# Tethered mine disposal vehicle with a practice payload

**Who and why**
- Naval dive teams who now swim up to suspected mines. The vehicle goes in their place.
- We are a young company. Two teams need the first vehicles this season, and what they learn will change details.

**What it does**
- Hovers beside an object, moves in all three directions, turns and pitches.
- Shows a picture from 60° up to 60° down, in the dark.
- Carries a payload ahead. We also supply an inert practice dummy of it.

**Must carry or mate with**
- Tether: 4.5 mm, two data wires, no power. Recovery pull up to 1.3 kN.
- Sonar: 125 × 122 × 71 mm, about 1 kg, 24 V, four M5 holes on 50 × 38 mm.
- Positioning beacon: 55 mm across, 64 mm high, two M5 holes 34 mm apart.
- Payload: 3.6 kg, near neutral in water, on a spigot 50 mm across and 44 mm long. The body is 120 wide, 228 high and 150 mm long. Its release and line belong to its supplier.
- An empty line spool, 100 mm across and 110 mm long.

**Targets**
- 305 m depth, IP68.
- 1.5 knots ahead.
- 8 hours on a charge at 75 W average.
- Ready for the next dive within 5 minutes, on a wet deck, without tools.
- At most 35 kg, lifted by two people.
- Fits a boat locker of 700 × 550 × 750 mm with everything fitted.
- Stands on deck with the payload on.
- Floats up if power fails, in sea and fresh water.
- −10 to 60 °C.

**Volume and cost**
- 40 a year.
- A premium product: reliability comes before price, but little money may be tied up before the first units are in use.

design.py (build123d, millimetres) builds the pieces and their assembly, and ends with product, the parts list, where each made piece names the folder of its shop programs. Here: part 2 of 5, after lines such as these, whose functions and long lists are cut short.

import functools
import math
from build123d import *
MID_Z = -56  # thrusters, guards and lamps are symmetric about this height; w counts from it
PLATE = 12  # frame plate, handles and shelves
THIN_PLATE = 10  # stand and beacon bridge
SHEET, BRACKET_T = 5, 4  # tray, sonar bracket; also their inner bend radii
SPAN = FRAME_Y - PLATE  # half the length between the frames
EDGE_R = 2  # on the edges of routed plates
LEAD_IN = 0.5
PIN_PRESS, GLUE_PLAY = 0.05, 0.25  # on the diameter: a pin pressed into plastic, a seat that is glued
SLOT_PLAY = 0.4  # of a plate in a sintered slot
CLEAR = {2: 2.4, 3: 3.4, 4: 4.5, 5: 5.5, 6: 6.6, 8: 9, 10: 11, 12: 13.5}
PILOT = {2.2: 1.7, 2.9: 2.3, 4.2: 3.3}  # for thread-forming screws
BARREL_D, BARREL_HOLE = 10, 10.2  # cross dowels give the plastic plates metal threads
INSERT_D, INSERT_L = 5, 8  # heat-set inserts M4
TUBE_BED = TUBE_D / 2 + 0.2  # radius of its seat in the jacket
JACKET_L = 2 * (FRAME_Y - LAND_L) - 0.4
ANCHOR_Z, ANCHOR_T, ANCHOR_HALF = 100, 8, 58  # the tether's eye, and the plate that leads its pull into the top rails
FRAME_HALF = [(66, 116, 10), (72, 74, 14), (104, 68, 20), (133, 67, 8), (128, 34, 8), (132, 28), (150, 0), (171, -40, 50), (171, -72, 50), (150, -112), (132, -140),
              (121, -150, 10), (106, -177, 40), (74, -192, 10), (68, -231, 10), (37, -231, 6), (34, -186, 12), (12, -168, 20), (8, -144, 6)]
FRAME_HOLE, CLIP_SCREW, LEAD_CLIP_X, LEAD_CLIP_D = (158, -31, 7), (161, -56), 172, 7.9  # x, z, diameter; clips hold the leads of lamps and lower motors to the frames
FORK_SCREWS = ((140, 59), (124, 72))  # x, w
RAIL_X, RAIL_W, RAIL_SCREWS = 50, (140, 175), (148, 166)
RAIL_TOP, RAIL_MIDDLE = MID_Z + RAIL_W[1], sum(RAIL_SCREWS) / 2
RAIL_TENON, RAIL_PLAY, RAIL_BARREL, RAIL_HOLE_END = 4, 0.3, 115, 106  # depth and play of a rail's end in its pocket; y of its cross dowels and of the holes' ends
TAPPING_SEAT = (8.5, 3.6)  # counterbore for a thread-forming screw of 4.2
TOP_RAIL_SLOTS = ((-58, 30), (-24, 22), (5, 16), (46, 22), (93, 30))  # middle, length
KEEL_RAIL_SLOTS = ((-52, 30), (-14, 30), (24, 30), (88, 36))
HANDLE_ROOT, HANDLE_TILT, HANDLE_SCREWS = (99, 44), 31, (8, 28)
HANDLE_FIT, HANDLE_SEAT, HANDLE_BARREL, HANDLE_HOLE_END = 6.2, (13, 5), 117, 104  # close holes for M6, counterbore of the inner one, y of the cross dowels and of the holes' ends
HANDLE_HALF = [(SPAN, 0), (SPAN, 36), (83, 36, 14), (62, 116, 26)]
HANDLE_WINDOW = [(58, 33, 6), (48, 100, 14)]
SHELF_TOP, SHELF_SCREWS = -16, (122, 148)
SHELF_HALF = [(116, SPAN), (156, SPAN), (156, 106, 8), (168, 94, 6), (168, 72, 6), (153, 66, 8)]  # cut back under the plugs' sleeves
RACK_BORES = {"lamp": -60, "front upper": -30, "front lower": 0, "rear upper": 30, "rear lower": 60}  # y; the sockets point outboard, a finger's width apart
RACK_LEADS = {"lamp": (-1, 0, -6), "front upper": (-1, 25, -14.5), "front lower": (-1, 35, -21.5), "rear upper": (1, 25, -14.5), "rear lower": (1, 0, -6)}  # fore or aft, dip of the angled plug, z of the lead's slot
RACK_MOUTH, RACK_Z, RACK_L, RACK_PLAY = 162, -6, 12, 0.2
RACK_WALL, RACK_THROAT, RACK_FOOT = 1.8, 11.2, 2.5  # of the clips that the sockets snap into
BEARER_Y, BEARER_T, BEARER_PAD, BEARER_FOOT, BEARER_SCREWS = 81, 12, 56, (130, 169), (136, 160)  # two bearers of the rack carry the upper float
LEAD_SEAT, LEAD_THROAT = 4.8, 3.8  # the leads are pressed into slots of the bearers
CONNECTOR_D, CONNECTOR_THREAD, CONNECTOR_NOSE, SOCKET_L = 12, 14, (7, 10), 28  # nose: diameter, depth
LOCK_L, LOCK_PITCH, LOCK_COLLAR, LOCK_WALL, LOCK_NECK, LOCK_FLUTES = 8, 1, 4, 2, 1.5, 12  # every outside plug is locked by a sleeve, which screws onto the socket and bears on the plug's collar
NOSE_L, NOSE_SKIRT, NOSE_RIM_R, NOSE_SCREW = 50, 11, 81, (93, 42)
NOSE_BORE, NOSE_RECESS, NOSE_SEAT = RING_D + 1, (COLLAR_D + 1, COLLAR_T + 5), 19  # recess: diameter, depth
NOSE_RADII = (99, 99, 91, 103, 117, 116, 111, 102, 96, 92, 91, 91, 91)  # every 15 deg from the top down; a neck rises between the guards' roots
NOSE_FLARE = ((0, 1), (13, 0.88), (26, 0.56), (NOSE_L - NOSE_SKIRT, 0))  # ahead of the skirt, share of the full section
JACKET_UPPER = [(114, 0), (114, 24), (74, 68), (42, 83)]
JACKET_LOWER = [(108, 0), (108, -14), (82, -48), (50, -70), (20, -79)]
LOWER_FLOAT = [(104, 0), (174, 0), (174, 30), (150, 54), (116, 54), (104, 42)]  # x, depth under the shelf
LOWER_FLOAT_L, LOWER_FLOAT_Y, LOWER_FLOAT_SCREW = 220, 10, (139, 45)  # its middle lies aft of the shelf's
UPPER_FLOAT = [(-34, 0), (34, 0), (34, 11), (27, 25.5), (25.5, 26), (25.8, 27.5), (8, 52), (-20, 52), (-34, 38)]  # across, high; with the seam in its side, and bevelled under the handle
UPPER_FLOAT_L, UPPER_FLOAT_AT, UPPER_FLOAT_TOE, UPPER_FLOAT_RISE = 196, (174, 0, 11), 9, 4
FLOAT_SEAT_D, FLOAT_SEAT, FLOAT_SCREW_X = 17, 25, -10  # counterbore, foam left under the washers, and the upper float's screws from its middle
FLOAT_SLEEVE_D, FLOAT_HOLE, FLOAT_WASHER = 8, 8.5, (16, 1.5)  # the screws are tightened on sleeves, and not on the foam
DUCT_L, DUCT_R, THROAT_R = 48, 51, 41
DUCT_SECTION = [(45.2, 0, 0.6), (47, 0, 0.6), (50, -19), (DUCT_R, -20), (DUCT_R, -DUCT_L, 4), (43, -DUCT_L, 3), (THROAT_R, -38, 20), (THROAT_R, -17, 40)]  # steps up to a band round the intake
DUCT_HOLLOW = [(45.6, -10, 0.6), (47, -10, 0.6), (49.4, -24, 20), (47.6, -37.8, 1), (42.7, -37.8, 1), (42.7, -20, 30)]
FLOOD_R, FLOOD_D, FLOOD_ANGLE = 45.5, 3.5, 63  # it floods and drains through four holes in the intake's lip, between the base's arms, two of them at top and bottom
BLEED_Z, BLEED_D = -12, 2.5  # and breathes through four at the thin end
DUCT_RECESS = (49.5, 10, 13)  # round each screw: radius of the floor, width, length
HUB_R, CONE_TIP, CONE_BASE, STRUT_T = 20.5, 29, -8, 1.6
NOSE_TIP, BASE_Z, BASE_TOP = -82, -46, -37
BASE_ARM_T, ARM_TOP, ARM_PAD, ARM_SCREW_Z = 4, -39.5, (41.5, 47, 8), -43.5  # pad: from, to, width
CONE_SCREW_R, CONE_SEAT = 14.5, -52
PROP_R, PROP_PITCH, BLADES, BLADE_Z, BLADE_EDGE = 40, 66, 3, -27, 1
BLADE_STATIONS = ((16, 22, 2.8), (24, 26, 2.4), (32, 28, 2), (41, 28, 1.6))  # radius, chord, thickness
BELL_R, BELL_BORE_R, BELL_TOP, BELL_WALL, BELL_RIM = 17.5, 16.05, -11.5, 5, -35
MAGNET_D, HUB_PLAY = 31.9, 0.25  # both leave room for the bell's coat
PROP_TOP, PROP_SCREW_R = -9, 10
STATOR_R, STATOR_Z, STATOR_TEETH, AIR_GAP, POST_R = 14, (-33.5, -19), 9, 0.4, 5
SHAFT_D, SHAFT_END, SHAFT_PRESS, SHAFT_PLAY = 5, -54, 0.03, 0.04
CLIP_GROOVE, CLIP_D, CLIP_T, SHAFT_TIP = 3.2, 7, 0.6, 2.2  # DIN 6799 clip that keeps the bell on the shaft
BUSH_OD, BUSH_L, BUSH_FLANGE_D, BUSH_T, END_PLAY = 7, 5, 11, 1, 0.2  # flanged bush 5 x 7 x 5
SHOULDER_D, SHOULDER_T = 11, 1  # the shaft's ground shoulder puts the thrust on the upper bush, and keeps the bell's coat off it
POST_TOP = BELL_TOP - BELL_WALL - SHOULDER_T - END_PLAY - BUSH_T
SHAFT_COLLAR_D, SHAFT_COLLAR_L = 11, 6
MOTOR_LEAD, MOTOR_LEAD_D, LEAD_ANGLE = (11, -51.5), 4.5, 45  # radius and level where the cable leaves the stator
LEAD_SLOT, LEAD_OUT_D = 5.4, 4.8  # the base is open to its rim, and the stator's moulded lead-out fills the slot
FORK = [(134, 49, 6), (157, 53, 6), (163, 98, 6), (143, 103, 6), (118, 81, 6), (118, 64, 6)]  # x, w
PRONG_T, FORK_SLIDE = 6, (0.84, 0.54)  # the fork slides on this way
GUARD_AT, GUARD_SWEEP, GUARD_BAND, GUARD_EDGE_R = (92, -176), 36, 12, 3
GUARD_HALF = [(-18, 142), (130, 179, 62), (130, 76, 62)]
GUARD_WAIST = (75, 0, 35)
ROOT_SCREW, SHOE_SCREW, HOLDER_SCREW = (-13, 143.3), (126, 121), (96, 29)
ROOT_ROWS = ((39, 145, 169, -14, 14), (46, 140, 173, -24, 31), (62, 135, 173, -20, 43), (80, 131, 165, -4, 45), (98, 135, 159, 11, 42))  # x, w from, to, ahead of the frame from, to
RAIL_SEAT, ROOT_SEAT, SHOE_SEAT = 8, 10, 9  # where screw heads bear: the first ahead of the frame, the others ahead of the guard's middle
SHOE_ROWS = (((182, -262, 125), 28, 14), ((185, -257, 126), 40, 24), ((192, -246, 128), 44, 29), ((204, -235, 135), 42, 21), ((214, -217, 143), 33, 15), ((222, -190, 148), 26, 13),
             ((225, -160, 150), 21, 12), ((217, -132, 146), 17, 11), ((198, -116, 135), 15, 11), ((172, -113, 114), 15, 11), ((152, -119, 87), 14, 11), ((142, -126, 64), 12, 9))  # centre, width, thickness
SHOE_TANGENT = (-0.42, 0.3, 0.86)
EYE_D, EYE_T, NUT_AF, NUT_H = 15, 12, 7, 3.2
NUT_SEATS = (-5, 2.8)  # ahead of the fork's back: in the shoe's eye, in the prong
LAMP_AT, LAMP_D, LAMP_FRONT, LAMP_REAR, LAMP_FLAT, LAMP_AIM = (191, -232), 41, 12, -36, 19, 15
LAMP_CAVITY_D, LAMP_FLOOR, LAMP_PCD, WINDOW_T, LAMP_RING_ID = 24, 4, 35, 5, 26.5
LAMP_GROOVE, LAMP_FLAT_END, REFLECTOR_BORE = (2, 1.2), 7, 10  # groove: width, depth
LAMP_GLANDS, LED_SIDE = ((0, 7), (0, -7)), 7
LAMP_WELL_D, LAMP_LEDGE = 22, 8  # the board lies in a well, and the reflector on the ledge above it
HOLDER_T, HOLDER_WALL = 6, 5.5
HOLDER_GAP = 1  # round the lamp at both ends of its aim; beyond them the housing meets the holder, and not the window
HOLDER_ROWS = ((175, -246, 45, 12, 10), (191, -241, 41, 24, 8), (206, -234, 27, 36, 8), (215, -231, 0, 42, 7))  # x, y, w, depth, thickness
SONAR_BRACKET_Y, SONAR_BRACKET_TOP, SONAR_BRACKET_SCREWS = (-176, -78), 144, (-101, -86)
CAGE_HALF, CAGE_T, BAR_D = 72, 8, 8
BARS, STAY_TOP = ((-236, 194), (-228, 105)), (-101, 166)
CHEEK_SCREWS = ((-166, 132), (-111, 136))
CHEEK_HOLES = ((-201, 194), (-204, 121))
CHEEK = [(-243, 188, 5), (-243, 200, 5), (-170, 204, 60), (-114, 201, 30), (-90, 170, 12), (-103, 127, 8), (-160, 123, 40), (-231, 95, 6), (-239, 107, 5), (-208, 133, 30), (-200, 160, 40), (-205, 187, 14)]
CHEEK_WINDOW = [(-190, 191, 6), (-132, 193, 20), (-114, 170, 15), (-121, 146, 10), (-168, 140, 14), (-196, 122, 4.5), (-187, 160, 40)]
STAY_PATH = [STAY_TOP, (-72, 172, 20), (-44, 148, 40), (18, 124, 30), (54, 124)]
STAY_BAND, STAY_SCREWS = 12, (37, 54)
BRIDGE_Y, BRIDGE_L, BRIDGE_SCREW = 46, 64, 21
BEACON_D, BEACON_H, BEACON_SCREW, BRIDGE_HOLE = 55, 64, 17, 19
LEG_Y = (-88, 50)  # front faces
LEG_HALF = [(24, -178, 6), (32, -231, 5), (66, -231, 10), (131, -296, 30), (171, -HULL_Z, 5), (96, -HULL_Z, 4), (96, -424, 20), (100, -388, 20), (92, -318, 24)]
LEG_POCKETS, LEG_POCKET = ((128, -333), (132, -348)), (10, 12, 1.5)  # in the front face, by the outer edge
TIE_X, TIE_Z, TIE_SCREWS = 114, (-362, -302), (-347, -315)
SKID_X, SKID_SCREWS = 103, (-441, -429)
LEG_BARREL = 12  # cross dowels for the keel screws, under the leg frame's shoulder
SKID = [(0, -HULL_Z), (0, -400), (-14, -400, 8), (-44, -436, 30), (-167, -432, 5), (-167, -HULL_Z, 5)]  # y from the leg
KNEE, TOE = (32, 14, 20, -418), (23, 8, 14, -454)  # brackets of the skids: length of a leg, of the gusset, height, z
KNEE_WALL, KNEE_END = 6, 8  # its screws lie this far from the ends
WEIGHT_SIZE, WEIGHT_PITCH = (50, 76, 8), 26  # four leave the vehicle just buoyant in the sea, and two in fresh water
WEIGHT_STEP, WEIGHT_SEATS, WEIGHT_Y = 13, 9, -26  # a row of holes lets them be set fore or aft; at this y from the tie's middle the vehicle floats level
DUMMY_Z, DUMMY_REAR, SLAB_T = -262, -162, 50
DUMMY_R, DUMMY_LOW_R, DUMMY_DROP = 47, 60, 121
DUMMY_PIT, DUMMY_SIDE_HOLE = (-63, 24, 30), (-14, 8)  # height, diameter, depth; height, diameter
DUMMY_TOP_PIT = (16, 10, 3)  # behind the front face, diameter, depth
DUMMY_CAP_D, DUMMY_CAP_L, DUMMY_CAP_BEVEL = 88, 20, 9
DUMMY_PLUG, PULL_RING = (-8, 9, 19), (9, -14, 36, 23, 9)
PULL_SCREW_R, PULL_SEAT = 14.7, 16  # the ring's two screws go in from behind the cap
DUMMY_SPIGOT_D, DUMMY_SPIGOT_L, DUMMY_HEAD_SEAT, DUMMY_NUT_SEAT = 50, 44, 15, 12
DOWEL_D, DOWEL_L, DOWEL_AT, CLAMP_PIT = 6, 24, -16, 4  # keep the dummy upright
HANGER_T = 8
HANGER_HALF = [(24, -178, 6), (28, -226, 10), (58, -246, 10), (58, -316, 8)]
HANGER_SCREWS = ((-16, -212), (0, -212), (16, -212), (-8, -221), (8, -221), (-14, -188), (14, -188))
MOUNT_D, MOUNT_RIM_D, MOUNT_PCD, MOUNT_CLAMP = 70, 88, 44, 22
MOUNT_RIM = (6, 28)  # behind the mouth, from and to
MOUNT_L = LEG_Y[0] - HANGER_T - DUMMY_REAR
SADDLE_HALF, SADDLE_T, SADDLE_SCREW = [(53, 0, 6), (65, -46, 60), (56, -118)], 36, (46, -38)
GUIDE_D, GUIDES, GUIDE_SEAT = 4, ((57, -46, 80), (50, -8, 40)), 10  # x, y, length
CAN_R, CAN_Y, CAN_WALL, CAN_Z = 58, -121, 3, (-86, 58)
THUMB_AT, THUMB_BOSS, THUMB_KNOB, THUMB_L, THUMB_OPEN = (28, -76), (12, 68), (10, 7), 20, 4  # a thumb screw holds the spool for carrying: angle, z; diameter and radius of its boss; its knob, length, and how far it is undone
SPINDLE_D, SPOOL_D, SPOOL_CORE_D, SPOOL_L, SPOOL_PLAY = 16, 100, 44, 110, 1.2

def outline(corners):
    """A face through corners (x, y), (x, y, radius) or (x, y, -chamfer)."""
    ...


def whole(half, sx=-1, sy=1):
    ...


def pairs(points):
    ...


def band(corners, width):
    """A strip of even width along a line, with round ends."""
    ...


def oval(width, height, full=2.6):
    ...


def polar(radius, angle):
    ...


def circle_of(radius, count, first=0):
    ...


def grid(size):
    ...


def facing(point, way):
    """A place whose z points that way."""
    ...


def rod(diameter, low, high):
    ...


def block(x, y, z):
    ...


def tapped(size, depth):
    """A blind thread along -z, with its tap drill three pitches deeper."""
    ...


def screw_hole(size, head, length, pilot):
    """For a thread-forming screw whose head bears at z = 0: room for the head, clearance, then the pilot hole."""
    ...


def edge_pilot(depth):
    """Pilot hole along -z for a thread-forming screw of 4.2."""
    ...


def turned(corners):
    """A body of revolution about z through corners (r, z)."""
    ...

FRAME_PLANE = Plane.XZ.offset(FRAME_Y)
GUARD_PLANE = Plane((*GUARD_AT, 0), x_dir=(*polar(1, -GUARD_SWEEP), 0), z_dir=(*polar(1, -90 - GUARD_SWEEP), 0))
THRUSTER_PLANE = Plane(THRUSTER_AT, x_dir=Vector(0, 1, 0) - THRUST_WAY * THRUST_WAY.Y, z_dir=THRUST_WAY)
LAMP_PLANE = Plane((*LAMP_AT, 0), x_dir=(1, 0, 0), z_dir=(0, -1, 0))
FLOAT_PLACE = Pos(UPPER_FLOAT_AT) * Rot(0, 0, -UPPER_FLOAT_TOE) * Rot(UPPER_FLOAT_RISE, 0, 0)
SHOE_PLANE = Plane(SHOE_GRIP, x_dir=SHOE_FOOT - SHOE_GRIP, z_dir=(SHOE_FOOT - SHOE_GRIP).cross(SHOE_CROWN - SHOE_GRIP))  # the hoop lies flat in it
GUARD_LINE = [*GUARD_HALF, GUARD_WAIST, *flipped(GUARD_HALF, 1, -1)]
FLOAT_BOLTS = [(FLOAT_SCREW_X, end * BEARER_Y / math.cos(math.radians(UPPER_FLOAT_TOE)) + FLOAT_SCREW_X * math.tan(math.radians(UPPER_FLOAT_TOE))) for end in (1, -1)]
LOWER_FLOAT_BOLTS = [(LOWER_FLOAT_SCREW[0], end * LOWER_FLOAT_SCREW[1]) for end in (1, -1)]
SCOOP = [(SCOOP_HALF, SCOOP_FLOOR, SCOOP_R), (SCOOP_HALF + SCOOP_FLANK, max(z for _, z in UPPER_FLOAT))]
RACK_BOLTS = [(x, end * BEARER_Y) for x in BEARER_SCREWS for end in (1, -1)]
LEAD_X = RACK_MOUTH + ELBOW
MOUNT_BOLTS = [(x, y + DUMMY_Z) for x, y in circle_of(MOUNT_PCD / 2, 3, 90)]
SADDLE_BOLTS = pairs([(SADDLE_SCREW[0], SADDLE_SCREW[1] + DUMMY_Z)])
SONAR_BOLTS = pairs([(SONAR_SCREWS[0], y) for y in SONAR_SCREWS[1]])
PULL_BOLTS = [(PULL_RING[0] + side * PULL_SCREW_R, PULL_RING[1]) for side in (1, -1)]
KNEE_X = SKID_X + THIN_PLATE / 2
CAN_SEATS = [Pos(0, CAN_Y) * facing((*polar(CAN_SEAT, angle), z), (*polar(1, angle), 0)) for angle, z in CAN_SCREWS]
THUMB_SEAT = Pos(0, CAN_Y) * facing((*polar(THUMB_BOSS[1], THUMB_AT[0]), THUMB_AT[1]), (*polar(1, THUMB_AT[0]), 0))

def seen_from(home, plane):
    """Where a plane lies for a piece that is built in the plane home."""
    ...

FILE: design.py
def rail(slots, rear=SPAN + RAIL_TENON):
    """x along the vehicle, y is w. The middle screw of each end holds it to the frame; the other two also hold a guard's root."""
    front = -SPAN - RAIL_TENON
    with BuildPart() as bar:
        with BuildSketch():
            add(outline([(front, RAIL_W[0]), (rear, RAIL_W[0]), (rear, RAIL_W[1]), (front, RAIL_W[1])]))
            for middle, length in slots:
                with Locations((middle, sum(RAIL_W) / 2)):
                    SlotOverall(length, 11, mode=Mode.SUBTRACT)
        extrude(amount=PLATE / 2, both=True)
        fillet(bar.edges().filter_by(Plane.XY), EDGE_R)
        with Locations(*pairs([(RAIL_BARREL, w) for w in RAIL_SCREWS])):
            Hole(BARREL_HOLE / 2)
        for end in (front, rear):
            with Locations(*[facing((end, w, 0), (end, 0, 0)) for w in RAIL_SCREWS]):
                Hole(CLEAR[5] / 2, abs(end) - RAIL_HOLE_END)
            with Locations(facing((end, RAIL_MIDDLE, 0), (end, 0, 0))):
                add(edge_pilot(abs(end) - RAIL_BARREL + 2), mode=Mode.SUBTRACT)
    return bar.part


def make_top_rail():
    with BuildPart() as top:
        add(rail(TOP_RAIL_SLOTS, SPAN - ANCHOR_T))
        with Locations(*[facing((y, RAIL_W[1], 0), (0, 1, 0)) for y in (*SONAR_BRACKET_SCREWS, BRIDGE_Y - BRIDGE_SCREW, BRIDGE_Y + BRIDGE_SCREW)]):
            add(edge_pilot(24), mode=Mode.SUBTRACT)
    return top.part


def make_keel_rail():
    with BuildPart() as keel:
        add(rail(KEEL_RAIL_SLOTS))
        with Locations(*[facing((y + THIN_PLATE / 2, RAIL_W[1], 0), (0, 1, 0)) for y in LEG_Y]):
            Hole(CLEAR[5] / 2)
    return keel.part


def make_handle():
    with BuildPart() as handle:
        with BuildSketch():
            add(outline(whole(HANDLE_HALF)))
            add(outline(whole(HANDLE_WINDOW)), mode=Mode.SUBTRACT)
        extrude(amount=PLATE / 2, both=True)
        fillet(handle.edges().filter_by(Plane.XY), EDGE_R)
        with Locations(*pairs([(HANDLE_BARREL, s) for s in HANDLE_SCREWS])):
            Hole(BARREL_HOLE / 2)
        with Locations(*[facing((x, s, 0), (x, 0, 0)) for x in (SPAN, -SPAN) for s in HANDLE_SCREWS]):
            Hole(HANDLE_FIT / 2, SPAN - HANDLE_HOLE_END)
    return handle.part


def make_shelf():
    with BuildPart() as shelf:
        with BuildSketch():
            add(outline(whole(SHELF_HALF, 1, -1)))
        extrude(amount=-PLATE)
        fillet(shelf.edges().filter_by(Plane.XY), EDGE_R)
        with Locations(*[facing((*p, -PLATE), (0, 0, -1)) for p in RACK_BOLTS]):
            CounterBoreHole(CLEAR[4] / 2, TAPPING_SEAT[0] / 2, TAPPING_SEAT[1])
        with Locations(*[(x, y + side * LOWER_FLOAT_Y) for x, y in LOWER_FLOAT_BOLTS for side in (1, -1)]):  # a pair for port, and one for starboard
            Hole(PILOT[4.2] / 2)
        with Locations(*[facing((x, y, -PLATE / 2), (0, y, 0)) for y in (SPAN, -SPAN) for x in SHELF_SCREWS]):
            add(edge_pilot(26), mode=Mode.SUBTRACT)
    return shelf.part


def bearer(end):
    """Section of the rack's front (-1) or rear (1) bearer: a foot on the shelf, a comb for the leads, and a pad across the float."""
    pad, slots = (FLOAT_PLACE * Pos(0, end * BEARER_Y)).position, sorted({z for _, _, z in RACK_LEADS.values()})
    inner, outer, comb, low = pad.X - BEARER_PAD / 2, pad.X + BEARER_PAD / 2, LEAD_X + LEAD_SEAT, slots[0] - LEAD_SEAT
    face = outline([(BEARER_FOOT[0], SHELF_TOP), (BEARER_FOOT[1], SHELF_TOP), (BEARER_FOOT[1], low, 1), (comb, low, 1), (comb, RACK_Z + LEAD_SEAT - 1), (outer, pad.Z - 4), (outer, pad.Z + 2),
                    (inner, pad.Z + 2), (BEARER_FOOT[0], 3)])
    return face - [Pos(LEAD_X, z) * (Face(Wire.make_circle(LEAD_SEAT / 2)) + band([(1, 0), (comb - LEAD_X, 0)], LEAD_THROAT)) for z in slots]


@functools.cache
def make_port_rack():
    """Each socket snaps in from above, and its two collars bear on the ends of its clip."""
    bore, face = (CONNECTOR_D + RACK_PLAY) / 2, RACK_MOUTH - LOCK_L - 1 - RACK_PLAY / 2
    with BuildPart() as rack:
        add(block((BEARER_FOOT[0], face), (-BEARER_Y, BEARER_Y), (SHELF_TOP, SHELF_TOP + RACK_FOOT)))
        with BuildSketch(Plane.YZ.offset(face)):
            with Locations(*[(y, RACK_Z) for y in RACK_BORES.values()]):
                add(outline(whole([(bore + RACK_WALL, SHELF_TOP - RACK_Z), (bore + RACK_WALL, 6, 0.8)])))
                Circle(bore, mode=Mode.SUBTRACT)
                add(outline(whole([(RACK_THROAT / 2, 0), (RACK_THROAT / 2, 3.4), (bore + 0.5, 6)])), mode=Mode.SUBTRACT)
        extrude(amount=-RACK_L)
        for end in (1, -1):
            extrude(Plane.XZ.offset(-end * BEARER_Y) * bearer(end), BEARER_T / 2, dir=(0, 1, 0), both=True)
        split(bisect_by=Plane(FLOAT_PLACE), keep=Keep.BOTTOM)
        with Locations(*[facing((*p, SHELF_TOP), (0, 0, -1)) for p in RACK_BOLTS]):
            add(edge_pilot(17.5), mode=Mode.SUBTRACT)
        with Locations(*[FLOAT_PLACE * Pos(p) for p in FLOAT_BOLTS]):
            Hole(INSERT_D / 2, INSERT_L + 1.5)
    return rack.part


def make_starboard_rack():
    return mirror(make_port_rack(), Plane.YZ)


# ---- Floats: rigid closed-cell foam under a sprayed skin
def nose_section(share, z):
    radii = [*NOSE_RADII, *NOSE_RADII[-2:0:-1]]
    points = [Vector(*polar(NOSE_RIM_R + (r - NOSE_RIM_R) * share, 90 - 15 * k), z) for k, r in enumerate(radii)]
    return Face(Wire([Edge.make_spline(points, periodic=True, parameters=list(range(len(points) + 1)))]))


def make_nose_float():
    with BuildPart() as nose:
        loft([nose_section(share, NOSE_SKIRT + ahead) for ahead, share in NOSE_FLARE])
        extrude(nose_section(1, 0), NOSE_SKIRT, dir=(0, 0, 1))
        Hole(NOSE_BORE / 2)
        add(rod(NOSE_RECESS[0], 0, NOSE_RECESS[1]), mode=Mode.SUBTRACT)
        with Locations(*pairs([NOSE_SCREW])):
            add(rod(CLEAR[4], 0, NOSE_L) + rod(10, NOSE_SEAT, NOSE_L), mode=Mode.SUBTRACT)
    return nose.part


def jacket(half):
    with BuildPart() as shell:
        with BuildSketch(Plane.XZ):
            add(outline(whole(half)))
            Circle(TUBE_BED, mode=Mode.SUBTRACT)
        extrude(amount=JACKET_L / 2, both=True)
    return shell.part


def make_upper_jacket():
    return jacket(JACKET_UPPER)


def make_lower_jacket():
    return jacket(JACKET_LOWER)


def side_float(section, length, bolts):
    with BuildPart() as foam:
        with BuildSketch(Plane.XZ):
            add(outline(section))
        extrude(amount=length / 2, both=True)
        with Locations(*bolts):
            add(rod(FLOAT_HOLE, 0, FLOAT_SEAT) + rod(FLOAT_SEAT_D, FLOAT_SEAT, 60), mode=Mode.SUBTRACT)
    return foam.part


def make_lower_float():
    return side_float(LOWER_FLOAT, LOWER_FLOAT_L, LOWER_FLOAT_BOLTS)


def make_port_float():
    with BuildPart() as foam:
        add(side_float(UPPER_FLOAT, UPPER_FLOAT_L, FLOAT_BOLTS))
        with BuildSketch(Plane.YZ):
            add(outline(whole([*SCOOP, (SCOOP[1][0], 60)])))
        extrude(amount=UPPER_FLOAT_L / 2, both=True, mode=Mode.SUBTRACT)
    return foam.part


def make_starboard_float():
    return mirror(make_port_float(), Plane.YZ)


# ---- Thrusters
@functools.cache
def make_right_duct():
    seat = seen_from(THRUSTER_PLANE, FRAME_PLANE)
    slot = [(x + 0.2, z - MID_Z, *radius) for x, z, *radius in FRAME_HALF[3:7]] + [(FRAME_HALF[7][0] + 0.2, FRAME_HALF[7][1] - MID_Z), (100, 0), (100, 121)]
    with BuildPart() as fork:
        with BuildSketch(Plane.XY.offset(PRONG_T)):
            add(outline(FORK))
        extrude(amount=2 * PRONG_T + PLATE, dir=(0, 0, -1))
        fillet(fork.edges().filter_by(Plane.XY), 1.5)
        with BuildSketch(Plane.XY.offset(SLOT_PLAY / 2)):
            add(outline(slot))
        extrude(amount=PLATE + SLOT_PLAY, dir=(0, 0, -1), mode=Mode.SUBTRACT)
        with Locations(*FORK_SCREWS):
            Hole(CLEAR[4] / 2)
        with BuildSketch(Plane.XY.offset(-PLATE - PRONG_T)):
            with Locations(FORK_SCREWS[1]):
                RegularPolygon(NUT_AF / 2 + 0.1, 6, major_radius=False)
        extrude(amount=NUT_SEATS[1], mode=Mode.SUBTRACT)
    with BuildPart() as duct:
        add(seat * fork.part)
        add(rod(2 * DUCT_R - 6, -DUCT_L - 20, 0), mode=Mode.SUBTRACT)
        add(turned(DUCT_SECTION))
        add(turned(DUCT_HOLLOW), mode=Mode.SUBTRACT)
        with PolarLocations(0, 4, FLOOD_ANGLE):
            add(Pos(FLOOD_R, 0) * rod(FLOOD_D, -DUCT_L - 1, ARM_TOP + 4), mode=Mode.SUBTRACT)
            add(facing((0, 0, BLEED_Z), (1, 0, 0)) * rod(BLEED_D, THROAT_R - 1, FLOOD_R + 0.5), mode=Mode.SUBTRACT)
        add(turned([(HUB_R, CONE_BASE), (HUB_R, 9, 26), (1, CONE_TIP), (0, CONE_TIP), (0, CONE_TIP - 5), (HUB_R - 2.4, 7, 22), (HUB_R - 2.4, CONE_BASE)]))
        for angle in range(45, 360, 90):
            with BuildSketch(Plane.XZ.rotated((0, 0, angle))):
                add(outline([(HUB_R - 1, CONE_BASE + 0.5), (44.5, CONE_BASE - 1), (45.8, -1.5), (HUB_R - 1, 1)]))
            extrude(amount=STRUT_T / 2, both=True)
        with PolarLocations(0, 4):  # recesses for the arms of the base
            add(block((THROAT_R - 2, ARM_PAD[1] + 0.15), (-ARM_PAD[2] / 2 - 0.15, ARM_PAD[2] / 2 + 0.15), (-DUCT_L - 8, ARM_TOP)), mode=Mode.SUBTRACT)
        with PolarLocations(0, 3, 90, 270):
            add(block((DUCT_RECESS[0], DUCT_R + 1), (-DUCT_RECESS[1] / 2, DUCT_RECESS[1] / 2), (-DUCT_L, DUCT_RECESS[2] - DUCT_L)), mode=Mode.SUBTRACT)
            add(facing((DUCT_RECESS[0], 0, ARM_SCREW_Z), (1, 0, 0)) * screw_hole(2.2, 1, 3, 1), mode=Mode.SUBTRACT)
    return duct.part


def make_left_duct():
    return mirror(make_right_duct(), Plane.XZ)


def make_thruster_base():
    post = POST_R - GLUE_PLAY / 2
    with BuildPart() as base:
        add(turned([(SHAFT_D / 2 + 0.5, BASE_Z + BUSH_L), (BUSH_OD / 2, BASE_Z + BUSH_L), (BUSH_OD / 2, BASE_Z), (HUB_R, BASE_Z), (HUB_R, ARM_TOP), (BELL_R + 0.7, ARM_TOP), (BELL_R + 0.7, BASE_TOP),
                    (POST_R + 1.5, BASE_TOP), (POST_R + 1.5, STATOR_Z[0]), (post, STATOR_Z[0]), (post, POST_TOP, -0.3), (BUSH_OD / 2, POST_TOP), (BUSH_OD / 2, POST_TOP - BUSH_L), (SHAFT_D / 2 + 0.5, POST_TOP - BUSH_L)]))
        for angle in range(0, 360, 90):
            with BuildSketch(Plane.YZ.rotated((0, 0, angle)).offset(HUB_R - 1)):
                with Locations((0, (BASE_Z + ARM_TOP) / 2)):
                    RectangleRounded(BASE_ARM_T, ARM_TOP - BASE_Z - 0.4, 1.6)
            extrude(amount=ARM_PAD[0] - HUB_R + 2)
        with PolarLocations(0, 4):
            add(block(ARM_PAD[:2], (-ARM_PAD[2] / 2, ARM_PAD[2] / 2), (-DUCT_L + 0.5, ARM_TOP)))
        with Locations(*[facing((*polar(ARM_PAD[1], a), ARM_SCREW_Z), (*polar(1, a), 0)) for a in range(0, 360, 90)]):
            Hole(PILOT[2.2] / 2, 8.5)
        with PolarLocations(CONE_SCREW_R, 2, LEAD_ANGLE + 90):
            Hole(PILOT[2.9] / 2)
        with BuildSketch(Plane.XY.offset(BASE_Z)):
            add(band([polar(MOTOR_LEAD[0], LEAD_ANGLE), polar(HUB_R + 1, LEAD_ANGLE)], LEAD_SLOT))
        extrude(amount=BASE_TOP - BASE_Z, mode=Mode.SUBTRACT)
    return base.part


def make_thruster_nose():
    with BuildPart() as room:
        add(turned([(0, BASE_Z), (HUB_R - 2.4, BASE_Z), (HUB_R - 2.4, NOSE_TIP + 8, 18), (4, NOSE_TIP + 2.6, 8), (0, NOSE_TIP + 2.6)]))
        with Locations((0, CONE_SCREW_R), (0, -CONE_SCREW_R)):
            add(rod(9.4, NOSE_TIP, BASE_Z), mode=Mode.SUBTRACT)
    with BuildPart() as nose:
        add(turned([(0, BASE_Z), (HUB_R, BASE_Z), (HUB_R, NOSE_TIP + 6, 21), (4, NOSE_TIP, 12), (0, NOSE_TIP)]))
        add(room.part, mode=Mode.SUBTRACT)
        with Locations(*[facing((0, side * CONE_SCREW_R, CONE_SEAT), (0, 0, -1)) for side in (1, -1)]):
            add(screw_hole(2.9, 30, BASE_Z - CONE_SEAT, 1), mode=Mode.SUBTRACT)
        with BuildSketch(Plane.YZ):  # notch for the cable
            add(band([(0, MOTOR_LEAD[1]), (0, BASE_Z + 3)], 6))
        extrude(amount=HUB_R + 1, dir=(1, 0, 0), mode=Mode.SUBTRACT)
    return nose.part


def foil(chord, thick):
    """A blade's section: two arcs, and edges that are thick enough to print."""
    x, y = chord / 2, BLADE_EDGE / 2
    return Face(Wire([Edge.make_three_point_arc((x, y), (0, thick / 2), (-x, y)), Edge.make_line((-x, y), (-x, -y)), Edge.make_three_point_arc((-x, -y), (0, -thick / 2), (x, -y)), Edge.make_line((x, -y), (x, y))]))


@functools.cache
def make_right_propeller():
    with BuildPart() as blade:
        loft([Plane((r, 0, BLADE_Z), x_dir=(0, 2 * math.pi * r, PROP_PITCH), z_dir=(1, 0, 0)) * foil(chord, thick) for r, chord, thick in BLADE_STATIONS])
        add(rod(2 * PROP_R, BASE_Z, 0), mode=Mode.INTERSECT)
    with BuildPart() as propeller:
        add(rod(2 * HUB_R, ARM_TOP + 0.8, PROP_TOP))
        with PolarLocations(0, BLADES):
            add(blade.part)
        add(turned([(0, BASE_Z), (BELL_R + 1.5, BASE_Z), (BELL_R + 1.5, BASE_TOP + 0.8), (BELL_R + HUB_PLAY, BASE_TOP + 0.8, -LEAD_IN), (BELL_R + HUB_PLAY, BELL_TOP), (0, BELL_TOP)]), mode=Mode.SUBTRACT)
        Hole(CLIP_D / 2 + 0.3)
        with Locations(*pairs([(PROP_SCREW_R, 0)])):
            Hole(CLEAR[3] / 2)
    return propeller.part


def make_left_propeller():
    return mirror(make_right_propeller(), Plane.XZ)

def make_rotor_bell():
    floor = BELL_TOP - BELL_WALL
    with BuildPart() as bell:
        add(turned([(SHAFT_D / 2, BELL_TOP), (BELL_R, BELL_TOP, -LEAD_IN), (BELL_R, BELL_RIM, -0.3), (BELL_BORE_R, BELL_RIM, -0.3), (BELL_BORE_R, floor, 0.5), (SHAFT_D / 2, floor)]))
        with Locations(*pairs([(PROP_SCREW_R, 0)])):
            Hole(3 / 2)
    return bell.part


def make_rotor_shaft():
    seat, journal, groove, floor = (SHAFT_D + SHAFT_PRESS) / 2, (SHAFT_D - SHAFT_PLAY) / 2, BELL_TOP + CLIP_T + 0.05, BELL_TOP - BELL_WALL
    with BuildPart() as shaft:
        add(turned([(0, BELL_TOP + SHAFT_TIP), (seat, BELL_TOP + SHAFT_TIP, -0.3), (seat, groove), (CLIP_GROOVE / 2, groove), (CLIP_GROOVE / 2, BELL_TOP), (seat, BELL_TOP), (seat, floor),
                    (SHOULDER_D / 2, floor), (SHOULDER_D / 2, floor - SHOULDER_T), (journal, floor - SHOULDER_T), (journal, SHAFT_END, -0.4), (0, SHAFT_END)]))
    return shaft.part


def make_shaft_collar():
    with BuildPart() as collar:
        add(turned(whole([(SHAFT_D / 2, SHAFT_COLLAR_L / 2), (SHAFT_COLLAR_D / 2, SHAFT_COLLAR_L / 2, -0.3)], 1, -1)))
        with Locations(facing((-SHAFT_COLLAR_D / 2, 0, 0), (-1, 0, 0))):
            Hole(3 / 2, SHAFT_COLLAR_D / 2)
    return collar.part


# ---- Guards
def guard_room(low=-(PLATE + SLOT_PLAY) / 2, high=(PLATE + SLOT_PLAY) / 2):
    return Solid.extrude(Pos(0, 0, low) * band(GUARD_LINE, GUARD_BAND + SLOT_PLAY), (0, 0, high - low))


def make_guard():
    with BuildPart() as guard:
        extrude(band(GUARD_LINE, GUARD_BAND), PLATE / 2, dir=(0, 0, 1), both=True)
        fillet(guard.edges().filter_by(Plane.XY), GUARD_EDGE_R)
        with Locations(*[(u, side * w) for u, w in (ROOT_SCREW, SHOE_SCREW) for side in (1, -1)]):
            Hole(CLEAR[4] / 2)
        with Locations(*[(HOLDER_SCREW[0], side * HOLDER_SCREW[1]) for side in (1, -1)]):
            Hole(4 / 2)
    return guard.part


@functools.cache
def make_right_root():
    guard = seen_from(FRAME_PLANE, GUARD_PLANE)
    with BuildPart() as root:
        loft([Plane((x, (w0 + w1) / 2, (n0 + n1) / 2), x_dir=(0, 1, 0), z_dir=(1, 0, 0)) * oval(w1 - w0, n1 - n0, 3) for x, w0, w1, n0, n1 in ROOT_ROWS])
        split(bisect_by=Plane.XY, keep=Keep.TOP)
        add(guard * guard_room(), mode=Mode.SUBTRACT)
        with Locations(guard * Pos(*ROOT_SCREW, ROOT_SEAT)):
            add(screw_hole(4.2, 30, ROOT_SEAT + PLATE / 2, 10), mode=Mode.SUBTRACT)
        with Locations(*[(RAIL_X, w) for w in RAIL_SCREWS]):
            add(rod(CLEAR[5], 0, RAIL_SEAT) + rod(9.2, RAIL_SEAT, 60), mode=Mode.SUBTRACT)
    return root.part


def make_left_root():
    return mirror(make_right_root(), Plane.XZ)


@functools.cache
def make_right_shoe():
    """Grips the guard's corner, and runs on as a hoop round the thruster's nose to the fork."""
    home, guard, centres = SHOE_PLANE.location.inverse(), seen_from(SHOE_PLANE, GUARD_PLANE), [Vector(row[0]) for row in SHOE_ROWS]
    ways = [-GUARD_PLANE.z_dir] * 3 + [(centres[min(k + 1, len(centres) - 1)] - centres[k - 1]).normalized() for k in range(3, len(centres))]
    eye = seen_from(SHOE_PLANE, FRAME_PLANE) * Pos(*FORK_SCREWS[0], -PLATE - PRONG_T)
    with BuildPart() as shoe:
        loft([home * (Plane(centre, x_dir=Vector(SHOE_TANGENT) - way * way.dot(Vector(SHOE_TANGENT)), z_dir=way) * oval(*row[1:])) for centre, way, row in zip(centres, ways, SHOE_ROWS)])
        add(eye * rod(EYE_D, -EYE_T, 0))
        add(eye * rod(2 * EYE_D, 0, PRONG_T), mode=Mode.SUBTRACT)
        add(guard * guard_room(), mode=Mode.SUBTRACT)
        add(guard * Pos(GUARD_HALF[1][0] - GUARD_HALF[1][2], 100) * rod(2 * GUARD_HALF[1][2], -(PLATE + SLOT_PLAY) / 2, (PLATE + SLOT_PLAY) / 2), mode=Mode.SUBTRACT)  # open toward the duct
        with Locations(guard * Pos(*SHOE_SCREW, SHOE_SEAT)):
            add(screw_hole(4.2, 30, SHOE_SEAT + PLATE / 2, 12), mode=Mode.SUBTRACT)
        with Locations(eye):
            Hole(CLEAR[4] / 2, EYE_T)
        with BuildSketch(Plane(eye).offset(NUT_SEATS[0])):
            RegularPolygon(NUT_AF / 2 + 0.1, 6, major_radius=False)
        extrude(amount=-20, mode=Mode.SUBTRACT)
    return shoe.part


def make_left_shoe():
    return mirror(make_right_shoe(), Plane.XZ)


# ---- Lamps
def make_lamp_holder():
    home, guard = LAMP_PLANE.location.inverse(), seen_from(LAMP_PLANE, GUARD_PLANE)
    rows = [*HOLDER_ROWS, *[(x, y, -w, *size) for x, y, w, *size in HOLDER_ROWS[-2::-1]]]
    ways = [Vector(rows[min(k + 1, len(rows) - 1)][0] - rows[max(k - 1, 0)][0], 0, rows[min(k + 1, len(rows) - 1)][2] - rows[max(k - 1, 0)][2]) for k in range(len(rows))]
    with BuildPart() as holder:
        extrude(guard * Pos(0, 0, PLATE / 2) * band([(107.6, 45), GUARD_WAIST, (107.6, -45)], GUARD_BAND), HOLDER_T, dir=Plane(guard).z_dir)
        fillet(holder.faces().sort_by(Axis(Plane(guard).origin, Plane(guard).z_dir))[-1].edges(), EDGE_R)
        loft([home * (Plane(row[:3], x_dir=(0, 1, 0), z_dir=way) * oval(*row[3:], 3.2)) for row, way in zip(rows, ways)])
        add(guard * guard_room(-40, PLATE / 2), mode=Mode.SUBTRACT)
        with Locations(facing((LAMP_FLAT, 0, 0), (1, 0, 0))):
            add(rod(13, 0, HOLDER_WALL))
            add(rod(CLEAR[4] - 0.2, -1, HOLDER_WALL) + rod(10, HOLDER_WALL, 20), mode=Mode.SUBTRACT)
        room = rod(LAMP_D + 2 * HOLDER_GAP, LAMP_REAR, 30) - facing((LAMP_FLAT, 0, 0), (1, 0, 0)) * rod(13, 0, 5)
        for aim in (-LAMP_AIM, LAMP_AIM):
            add(Rot(aim, 0, 0) * room, mode=Mode.SUBTRACT)
        with Locations(*[guard * Pos(HOLDER_SCREW[0], side * HOLDER_SCREW[1], PLATE / 2 + HOLDER_T) for side in (1, -1)]):
            Hole(CLEAR[4] / 2, HOLDER_T)
    return holder.part


def make_lamp_housing():
    with BuildPart() as housing:
        add(turned([(0, LAMP_FLOOR), (LAMP_WELL_D / 2, LAMP_FLOOR), (LAMP_WELL_D / 2, LAMP_LEDGE), (LAMP_CAVITY_D / 2, LAMP_LEDGE), (LAMP_CAVITY_D / 2, LAMP_FRONT),
                    (LAMP_D / 2, LAMP_FRONT, -0.3), (LAMP_D / 2, LAMP_REAR + 10), (LAMP_D / 2 - 6, LAMP_REAR), (0, LAMP_REAR)]))
        with BuildSketch(Plane.XY.offset(LAMP_FRONT)):
            Circle(LAMP_RING_ID / 2 + LAMP_GROOVE[0])
            Circle(LAMP_RING_ID / 2, mode=Mode.SUBTRACT)
        extrude(amount=-LAMP_GROOVE[1], mode=Mode.SUBTRACT)
        with Locations(*[(*p, LAMP_FRONT) for p in circle_of(LAMP_PCD / 2, 4, 45)]):
            add(tapped(2, 6), mode=Mode.SUBTRACT)
        with Locations(*[facing((*p, LAMP_REAR), (0, 0, -1)) for p in LAMP_GLANDS]):
            add(rod(6, -10, 0) + rod(5, LAMP_REAR - LAMP_FLOOR, 0), mode=Mode.SUBTRACT)
        with Locations(facing((LAMP_FLAT, 0, 0), (1, 0, 0))):
            add(tapped(4, 11), mode=Mode.SUBTRACT)
        add(block((LAMP_FLAT, LAMP_D), (-LAMP_D, LAMP_D), (LAMP_REAR, LAMP_FLAT_END)), mode=Mode.SUBTRACT)
    return housing.part


def make_lamp_window():
    with BuildPart() as window:
        with BuildSketch():
            Circle(LAMP_D / 2)
            with PolarLocations(LAMP_PCD / 2, 4, 45):
                Circle(CLEAR[2] / 2, mode=Mode.SUBTRACT)
        extrude(amount=WINDOW_T)
    return window.part


def make_reflector():
    with BuildPart() as reflector:
        add(turned([(REFLECTOR_BORE / 2, LAMP_LEDGE), (LAMP_CAVITY_D / 2 - 0.1, LAMP_LEDGE, -0.3), (LAMP_CAVITY_D / 2 - 0.1, LAMP_FRONT - 0.1), (LAMP_CAVITY_D / 2 - 0.9, LAMP_FRONT - 0.1), (REFLECTOR_BORE / 2, LAMP_LEDGE + 0.8)]))
    return reflector.part


# ---- Sonar cage
def make_sonar_bracket():
    inner, floor = CAGE_HALF - BRACKET_T, RAIL_TOP + BRACKET_T
    with BuildPart() as bracket:
        with BuildSketch(Plane.XZ.offset(-SONAR_BRACKET_Y[0])):
            add(outline(whole([(CAGE_HALF, RAIL_TOP, 2 * BRACKET_T), (CAGE_HALF, SONAR_BRACKET_TOP), (inner, SONAR_BRACKET_TOP), (inner, floor, BRACKET_T)])))
        extrude(amount=SONAR_BRACKET_Y[1] - SONAR_BRACKET_Y[0], dir=(0, 1, 0))
        with Locations(*SONAR_BOLTS):
            Hole(CLEAR[5] / 2)
        with Locations(*pairs([(RAIL_X, y) for y in SONAR_BRACKET_SCREWS])):
            Hole(CLEAR[4] / 2)
        with Locations(*[facing((0, *p), (1, 0, 0)) for p in CHEEK_SCREWS]):
            Hole(4 / 2)
    return bracket.part


def make_cheek():
    with BuildPart() as cheek:
        with BuildSketch():
            add(outline(CHEEK))
            add(outline(CHEEK_WINDOW), mode=Mode.SUBTRACT)
        extrude(amount=CAGE_T / 2, both=True)
        fillet(cheek.edges().filter_by(Plane.XY), EDGE_R)
        with Locations(*BARS, STAY_TOP, *CHEEK_SCREWS, *CHEEK_HOLES):
            Hole(CLEAR[4] / 2)
    return cheek.part


def make_crossbar():
    with BuildPart() as bar:
        add(turned(whole([(0, CAGE_HALF), (BAR_D / 2, CAGE_HALF, -LEAD_IN)], 1, -1)))
        with Locations(*[facing((0, 0, z), (0, 0, z)) for z in (CAGE_HALF, -CAGE_HALF)]):
            add(tapped(4, 14), mode=Mode.SUBTRACT)
    return bar.part


def make_stay():
    with BuildPart() as stay:
        extrude(band(STAY_PATH, STAY_BAND), CAGE_T / 2, dir=(0, 0, 1), both=True)
        fillet(stay.edges().filter_by(Plane.XY), EDGE_R)
        with Locations(STAY_TOP, *[(y, RAIL_TOP + THIN_PLATE / 2) for y in STAY_SCREWS]):
            Hole(CLEAR[4] / 2)
    return stay.part


def make_beacon_bridge():
    half = CAGE_HALF - CAGE_T
    with BuildPart() as bridge:
        with BuildSketch():
            RectangleRounded(2 * half, BRIDGE_L, 8)
        extrude(amount=THIN_PLATE)
        fillet(bridge.edges().filter_by(Plane.XY), EDGE_R)
        Hole(BRIDGE_HOLE / 2)
        with Locations(*grid((2 * RAIL_X, 2 * BRIDGE_SCREW))):
            Hole(CLEAR[4] / 2)
        with Locations(*pairs([(BEACON_SCREW, 0)])):
            Hole(CLEAR[5] / 2)
        with Locations(*[facing((x, y - BRIDGE_Y, THIN_PLATE / 2), (x, 0, 0)) for x in (half, -half) for y in STAY_SCREWS]):
            add(edge_pilot(19), mode=Mode.SUBTRACT)
    return bridge.part


# ---- Stand
def leg_pockets():
    half = [(LEG_POCKET[0] / 2, end * LEG_POCKET[1] / 2, EDGE_R + 0.2) for end in (-1, 1)]
    return [Pos(at) * outline(whole(half)) for at in pairs(LEG_POCKETS)]


def make_leg_frame():
    with BuildPart() as legs:
        with BuildSketch():
            add(outline(whole(LEG_HALF)))
        extrude(amount=-THIN_PLATE)
        fillet(legs.edges().filter_by(Plane.XY), EDGE_R)
        extrude(leg_pockets(), LEG_POCKET[2], dir=(0, 0, -1), mode=Mode.SUBTRACT)
        with Locations(*pairs([(KNEE_X + leg - KNEE_END, z) for leg, _, _, z in (KNEE, TOE)])):
            Hole(PILOT[4.2] / 2)
        with Locations(*pairs([(TIE_X, z) for z in TIE_SCREWS] + [(SKID_X, z) for z in SKID_SCREWS]), *SADDLE_BOLTS, *HANGER_SCREWS):
            Hole(CLEAR[4] / 2)
        with Locations(*MOUNT_BOLTS):
            Hole(CLEAR[5] / 2)
        with Locations(*pairs([(RAIL_X, MID_Z - RAIL_W[1] - LEG_BARREL)])):
            Hole(BARREL_HOLE / 2)
        with Locations(*[facing((x, MID_Z - RAIL_W[1], -THIN_PLATE / 2), (0, 1, 0)) for x in (RAIL_X, -RAIL_X)]):
            Hole(CLEAR[5] / 2, LEG_BARREL)
    return legs.part


def make_stand_tie():
    half, middle = (LEG_Y[1] - LEG_Y[0] - THIN_PLATE) / 2, sum(TIE_Z) / 2
    with BuildPart() as tie:
        with BuildSketch():
            Rectangle(2 * half, TIE_Z[1] - TIE_Z[0])
        extrude(amount=THIN_PLATE / 2, both=True)
        fillet(tie.edges().filter_by(Plane.XY), EDGE_R)
        with GridLocations(WEIGHT_STEP, 0, WEIGHT_SEATS, 1):
            Hole(CLEAR[8] / 2)
        with Locations(*[facing((x, z - middle, 0), (x, 0, 0)) for x in (half, -half) for z in TIE_SCREWS]):
            add(edge_pilot(24), mode=Mode.SUBTRACT)
    return tie.part


def make_trim_weight():
    with BuildPart() as weight:
        with BuildSketch():
            RectangleRounded(*WEIGHT_SIZE[:2], 8)
            with Locations(*pairs([(WEIGHT_PITCH / 2, 0)])):
                Circle(CLEAR[8] / 2, mode=Mode.SUBTRACT)
        extrude(amount=WEIGHT_SIZE[2])
    return weight.part


def make_skid():
    with BuildPart() as skid:
        extrude(outline(SKID), THIN_PLATE / 2, dir=(0, 0, 1), both=True)
        fillet(skid.edges().filter_by(Plane.XY), EDGE_R)
        with Locations(*[(KNEE_END - leg, z) for leg, _, _, z in (KNEE, TOE)]):
            Hole(PILOT[4.2] / 2)
        with Locations(*[facing((0, z, 0), (1, 0, 0)) for z in SKID_SCREWS]):
            add(edge_pilot(24), mode=Mode.SUBTRACT)
    return skid.part


def knee_seats(leg):
    return facing((leg - KNEE_END, KNEE_WALL, 0), (0, 1, 0)), facing((KNEE_WALL, leg - KNEE_END, 0), (1, 0, 0))


def knee(leg, gusset, height):
    with BuildPart() as bracket:
        with BuildSketch():
            add(outline([(0, 0), (leg, 0), (leg, KNEE_WALL, 2), (gusset, KNEE_WALL, 2), (KNEE_WALL, gusset, 2), (KNEE_WALL, leg, 2), (0, leg)]))
        extrude(amount=height / 2, both=True)
        with Locations(*knee_seats(leg)):
            Hole(CLEAR[4] / 2, KNEE_WALL)
    return bracket.part


def make_skid_knee():
    return knee(*KNEE[:3])


def make_skid_toe():
    return knee(*TOE[:3])


# ---- Payload mount and inert dummy
def make_hanger():
    with BuildPart() as hanger:
        extrude(outline(whole(HANGER_HALF)), HANGER_T, dir=(0, 0, 1))
        with Locations(*HANGER_SCREWS, *SADDLE_BOLTS):
            Hole(CLEAR[4] / 2)
        with Locations(*MOUNT_BOLTS):
            Hole(CLEAR[5] / 2)
    return hanger.part


def make_mount_collar():
    rim, floor = MOUNT_RIM_D / 2, MOUNT_L - DUMMY_SPIGOT_L - 2
    with BuildPart() as collar:
        add(turned([(0, 0), (MOUNT_D / 2, 0, -LEAD_IN), (MOUNT_D / 2, MOUNT_L - MOUNT_RIM[1]), (rim, MOUNT_L - MOUNT_RIM[1], -1), (rim, MOUNT_L - 16), (rim - 2, MOUNT_L - 16), (rim - 2, MOUNT_L - 13), (rim, MOUNT_L - 13), (rim, MOUNT_L - MOUNT_RIM[0], -1),
                    (MOUNT_D / 2, MOUNT_L - MOUNT_RIM[0]), (MOUNT_D / 2, MOUNT_L, -LEAD_IN), (DUMMY_SPIGOT_D / 2, MOUNT_L, -1), (DUMMY_SPIGOT_D / 2, floor, 1), (0, floor)]))
        with Locations(*[facing((*p, 0), (0, 0, -1)) for p in circle_of(MOUNT_PCD / 2, 3, 90)]):
            add(tapped(5, 14), mode=Mode.SUBTRACT)
        with Locations(facing((-rim, 0, MOUNT_L - MOUNT_CLAMP), (-1, 0, 0))):
            Hole(6 / 2, rim)
    return collar.part


def make_spool_housing():
    with BuildPart() as housing:
        with BuildSketch():
            add(outline(whole(SADDLE_HALF)))
        extrude(amount=SADDLE_T)
        fillet(housing.edges().group_by(Axis.Z)[-1], 3)
        with BuildSketch():  # cored from behind
            add(outline(whole([(38, -14), (38, -50), (52, -56), (50, -100)])))
        extrude(amount=SADDLE_T - 4, mode=Mode.SUBTRACT)
        add(rod(MOUNT_D + 1, 0, SADDLE_T) + block((-MOUNT_D / 2, MOUNT_D / 2), (0, 20), (0, SADDLE_T)), mode=Mode.SUBTRACT)
        with Locations((0, CAN_Y)):
            add(turned([(0, CAN_Z[0]), (CAN_R + 0.5, CAN_Z[0]), (CAN_R + 0.5, CAN_Z[1], 6), (0, CAN_Z[1])]))
            add(turned([(0, CAN_Z[0]), (CAN_R - CAN_WALL, CAN_Z[0]), (CAN_R - CAN_WALL, CAN_Z[1] - CAN_WALL, 3), (0, CAN_Z[1] - CAN_WALL)]), mode=Mode.SUBTRACT)
            add(rod(SPINDLE_D, CAN_Z[0] + 8, CAN_Z[1] - 1) + rod(SPINDLE_D + 10, CAN_Z[0] + 8 + SPOOL_L + SPOOL_PLAY, CAN_Z[1] - 1))
            add(rod(PILOT[4.2], CAN_Z[0], CAN_Z[0] + 26), mode=Mode.SUBTRACT)
        with Locations(*[facing((*p, 0), (0, 0, -1)) for p in pairs([SADDLE_SCREW])]):
            Hole(PILOT[4.2] / 2, 16)
        with Locations(*pairs([(x, y, SADDLE_T) for x, y, _ in GUIDES])):
            Hole((GUIDE_D + GLUE_PLAY) / 2, GUIDE_SEAT)
        with Locations(*CAN_SEATS):
            add(rod(5, 0, 2) + rod(PILOT[2.2], -CAN_WALL, 0), mode=Mode.SUBTRACT)
        with Locations(THUMB_SEAT):
            add(rod(THUMB_BOSS[0], CAN_R - 1 - THUMB_BOSS[1], 0))
            Hole(INSERT_D / 2, THUMB_BOSS[1] - SPOOL_D / 2)
    return housing.part


def make_line_spool():  # empty
    with BuildPart() as spool:
        add(turned(whole([(SPINDLE_D / 2 + 0.25, SPOOL_L / 2, -1), (SPOOL_D / 2, SPOOL_L / 2, 1), (SPOOL_D / 2, SPOOL_L / 2 - 3, 1), (SPOOL_CORE_D / 2, SPOOL_L / 2 - 5, 3)], 1, -1)))
        with PolarLocations((SPOOL_CORE_D + SPINDLE_D) / 4, 6):
            Hole(4.5)
    return spool.part


def slab():
    lean = math.degrees(math.asin((DUMMY_LOW_R - DUMMY_R) / DUMMY_DROP))
    top, low = polar(DUMMY_R, lean), polar(DUMMY_LOW_R, lean)
    with BuildPart() as solid:
        with BuildSketch():
            with BuildLine():
                Line(top, (low[0], low[1] - DUMMY_DROP))
                ThreePointArc((low[0], low[1] - DUMMY_DROP), (0, -DUMMY_DROP - DUMMY_LOW_R), (-low[0], low[1] - DUMMY_DROP))
                Line((-low[0], low[1] - DUMMY_DROP), (-top[0], top[1]))
                ThreePointArc((-top[0], top[1]), (0, DUMMY_R), top)
            make_face()
        extrude(amount=SLAB_T)
        fillet(solid.edges().group_by(Axis.Z)[-1], EDGE_R)
        Hole(CLEAR[6] / 2)
        with Locations((0, -DUMMY_DROP)):
            Hole(CLEAR[12] / 2)
    return solid.part


def side_holes(z):
    return [facing((x, DUMMY_SIDE_HOLE[0], z), (x, 0, 0)) for x in (DUMMY_R + 2, -DUMMY_R - 2)]


def make_front_slab():
    with BuildPart() as front:
        add(slab())
        with Locations((0, DUMMY_PIT[0], SLAB_T)):
            Hole(DUMMY_PIT[1] / 2, DUMMY_PIT[2])
        with Locations((0, -DUMMY_DROP, SLAB_T)):
            Hole(15, DUMMY_NUT_SEAT)
        with Locations(*side_holes(SLAB_T - 18)):
            Hole(DUMMY_SIDE_HOLE[1] / 2, 10)
        with Locations(facing((0, DUMMY_R, SLAB_T - DUMMY_TOP_PIT[0]), (0, 1, 0))):
            Hole(DUMMY_TOP_PIT[1] / 2, DUMMY_TOP_PIT[2])
    return front.part


def make_middle_slab():
    with BuildPart() as middle:
        add(slab())
        fillet(middle.faces().sort_by(Axis.Z)[0].outer_wire().edges(), EDGE_R)
        with Locations(*side_holes(SLAB_T - 22)):
            Hole(DUMMY_SIDE_HOLE[1] / 2, 10)
    return middle.part


def make_rear_slab():
    with BuildPart() as rear:
        add(slab())
        with Locations((0, -DUMMY_DROP)):
            add(rod(26, 0, DUMMY_HEAD_SEAT), mode=Mode.SUBTRACT)
        with Locations(facing((0, DOWEL_AT, 0), (0, 0, -1))):
            Hole(DOWEL_D / 2 + 0.05, DOWEL_L / 2 + 1)
    return rear.part


def make_dummy_cap():
    with BuildPart() as cap:
        add(turned([(0, 0), (DUMMY_CAP_D / 2, 0, -LEAD_IN), (DUMMY_CAP_D / 2, DUMMY_CAP_L, -DUMMY_CAP_BEVEL), (0, DUMMY_CAP_L)]))
        with Locations(facing((0, 0, 0), (0, 0, -1))):
            add(tapped(6, 13), mode=Mode.SUBTRACT)
        with Locations((*DUMMY_PLUG[:2], DUMMY_CAP_L)):
            Hole(DUMMY_PLUG[2] / 2, 1.5)
        with Locations(*[facing((*p, 0), (0, 0, -1)) for p in PULL_BOLTS]):
            CounterBoreHole(2.5 / 2, 5 / 2, PULL_SEAT)
    return cap.part


def make_pull_ring():
    x, y, outer, inner, depth = PULL_RING
    with BuildPart() as ring:
        with Locations((x, y)):
            add(turned([(inner / 2, 0), (outer / 2 - 1, 0), (outer / 2, depth, 1.5), (inner / 2 + 2, depth, 1.5)]))
        extrude(outline([(x - 5, y + 14), (x + 5, y + 14), (x + 1, y + 24, 4), (x + 4, y + 33, 3), (x + 1, y + 41, 1), (x - 9, y + 35, 1), (x - 4, y + 25, 4)]), 3, dir=(0, 0, 1))
        with Locations(*[facing((*p, 0), (0, 0, -1)) for p in PULL_BOLTS]):
            Hole(PILOT[2.2] / 2, 6.5)
    return ring.part


def make_dummy_spigot():
    with BuildPart() as spigot:
        add(turned([(0, 0), (DUMMY_SPIGOT_D / 2 - 0.1, 0, -LEAD_IN), (DUMMY_SPIGOT_D / 2 - 0.1, -DUMMY_SPIGOT_L, -2), (0, -DUMMY_SPIGOT_L)]))
        add(tapped(6, 20), mode=Mode.SUBTRACT)
        with Locations((0, DOWEL_AT)):
            Hole((DOWEL_D - PIN_PRESS) / 2, DOWEL_L / 2)
        with Locations(facing((-DUMMY_SPIGOT_D / 2, 0, -MOUNT_CLAMP), (-1, 0, 0))):
            Hole(6.2 / 2, CLAMP_PIT)
    return spigot.part


# ---- Bought parts
def make_cap_screw(size, length):  # ISO 4762
    head = {2: 3.8, 3: 5.5, 4: 7, 5: 8.5, 6: 10, 8: 13, 10: 16, 12: 18}[size]
    with BuildPart() as screw:
        add(turned([(0, -length), (size / 2, -length, -0.12 * size), (size / 2, 0), (head / 2, 0), (head / 2, size, -0.1 * size), (0, size)]))
        with BuildSketch(Plane.XY.offset(size)):
            RegularPolygon(0.4 * size, 6, major_radius=False)
        extrude(amount=-0.55 * size, mode=Mode.SUBTRACT)
    return screw.part


def make_button_screw(size, length):  # ISO 7380
    head = {2.5: 4.7, 3: 5.7, 4: 7.6, 5: 9.5, 6: 10.5, 8: 14}[size]
    with BuildPart() as screw:
        add(turned([(0, -length), (size / 2, -length, -0.12 * size), (size / 2, 0), (head / 2, 0), (head / 2, 0.1 * size), (0.38 * head, 0.38 * size), (0.42 * size, 0.55 * size), (0, 0.55 * size)]))
        with BuildSketch(Plane.XY.offset(0.55 * size)):
            RegularPolygon(0.31 * size, 6, major_radius=False)
        extrude(amount=-0.35 * size, mode=Mode.SUBTRACT)
    return screw.part


def make_hex_bolt(size, length):  # ISO 4017
    with BuildPart() as bolt:
        with BuildSketch():
            RegularPolygon(0.8 * size, 6, major_radius=False)
        extrude(amount=0.7 * size)
        add(turned([(0, -length), (size / 2, -length, -0.12 * size), (size / 2, 0), (0, 0)]))
    return bolt.part


def make_tapping_screw(size, length):
    with BuildPart() as screw:
        add(turned([(0, -length), (0.1 * size, -length), (size / 2, 0.8 * size - length), (size / 2, 0), (0.95 * size, 0), (0.95 * size, 0.83 * size, -0.33 * size), (0, 0.83 * size)]))
    return screw.part


def make_round(diameter, low, high, bore=0):
    """Pins, set screws, rods, washers and standoffs."""
    with BuildPart() as piece:
        add(rod(diameter, low, high))
        if bore:
            Hole(bore / 2)
    return piece.part


def make_nut(size, across, height):
    with BuildPart() as nut:
        with BuildSketch():
            RegularPolygon(across / 2, 6, major_radius=False)
            Circle(size / 2, mode=Mode.SUBTRACT)
        extrude(amount=height)
    return nut.part


def make_lock_nut(size, across, height, total):  # ISO 10511
    with BuildPart() as nut:
        add(make_nut(size, across, height))
        add(turned([(size / 2, height), (0.47 * across, height), (0.4 * across, total), (size / 2, total)]))
    return nut.part


def make_eye_nut():  # DIN 582 M10
    with BuildPart() as nut:
        add(turned([(0, 0), (12.5, 0), (12.5, 4), (8, 10), (0, 10)]))
        with Locations(facing((0, 0, 22.5), (1, 0, 0))):
            Torus(17.5, 5)
        add(rod(10, 0, 15), mode=Mode.SUBTRACT)
    return nut.part


def make_cross_dowel(size, length):
    """About its middle; the thread runs along x, as the slot shows."""
    with BuildPart() as barrel:
        add(turned(whole([(0, length / 2), (BARREL_D / 2, length / 2, -LEAD_IN)], 1, -1)))
        with Locations(facing((0, 0, 0), (1, 0, 0))):
            Hole(size / 2)
        add(block((-BARREL_D, BARREL_D), (-0.75, 0.75), (length / 2 - 1.5, length)), mode=Mode.SUBTRACT)
    return barrel.part


def make_lead_clip():
    """A P-clip that lies on z = 0, with its screw at the origin and its loop along y."""
    reach, loop = LEAD_CLIP_X - CLIP_SCREW[0], LEAD_CLIP_D / 2 + 1.25
    with BuildPart() as clip:
        with BuildSketch(Plane.XZ):
            add(outline([(-6, 0), (reach, 0), (reach, 2.5), (-6, 2.5)]))
            with Locations((reach, loop)):
                Circle(loop)
                Circle(LEAD_CLIP_D / 2, mode=Mode.SUBTRACT)
        extrude(amount=5, both=True)
        Hole(5.2 / 2)
    return clip.part


def make_thumb_screw(size, length, knob, height):
    with BuildPart() as screw:
        add(turned([(0, -length), (size / 2, -length, -0.5), (size / 2, 0), (knob / 2, 0), (knob / 2, height, 1.5), (0, height)]))
        with PolarLocations(0.54 * knob, 8):
            add(rod(0.2 * knob, 0, height), mode=Mode.SUBTRACT)
    return screw.part


def make_dome_nut():  # DIN 1587 M12
    with BuildPart() as nut:
        with BuildSketch():
            RegularPolygon(9, 6, major_radius=False)
        extrude(amount=9.6)
        add(turned([(0, 9.6), (8.55, 9.6), (8.55, 24, 8.3), (0, 24)]))
        add(rod(12, 0, 14.4), mode=Mode.SUBTRACT)
    return nut.part


def make_e_clip():
    with BuildPart() as clip:
        with BuildSketch():
            Circle(CLIP_D / 2)
            Circle(CLIP_GROOVE / 2, mode=Mode.SUBTRACT)
            with Locations((CLIP_D / 2, 0)):
                Rectangle(CLIP_D, 0.85 * CLIP_GROOVE, mode=Mode.SUBTRACT)
        extrude(amount=CLIP_T)
    return clip.part


def make_o_ring(bore, cord):
    with BuildPart() as ring:
        Torus((bore + cord) / 2, cord / 2)
    return ring.part


def make_bush():
    with BuildPart() as bush:
        add(turned([(SHAFT_D / 2, BUSH_T), (BUSH_FLANGE_D / 2, BUSH_T), (BUSH_FLANGE_D / 2, 0), (BUSH_OD / 2, 0), (BUSH_OD / 2, BUSH_T - BUSH_L, -0.3), (SHAFT_D / 2, BUSH_T - BUSH_L)]))
    return bush.part
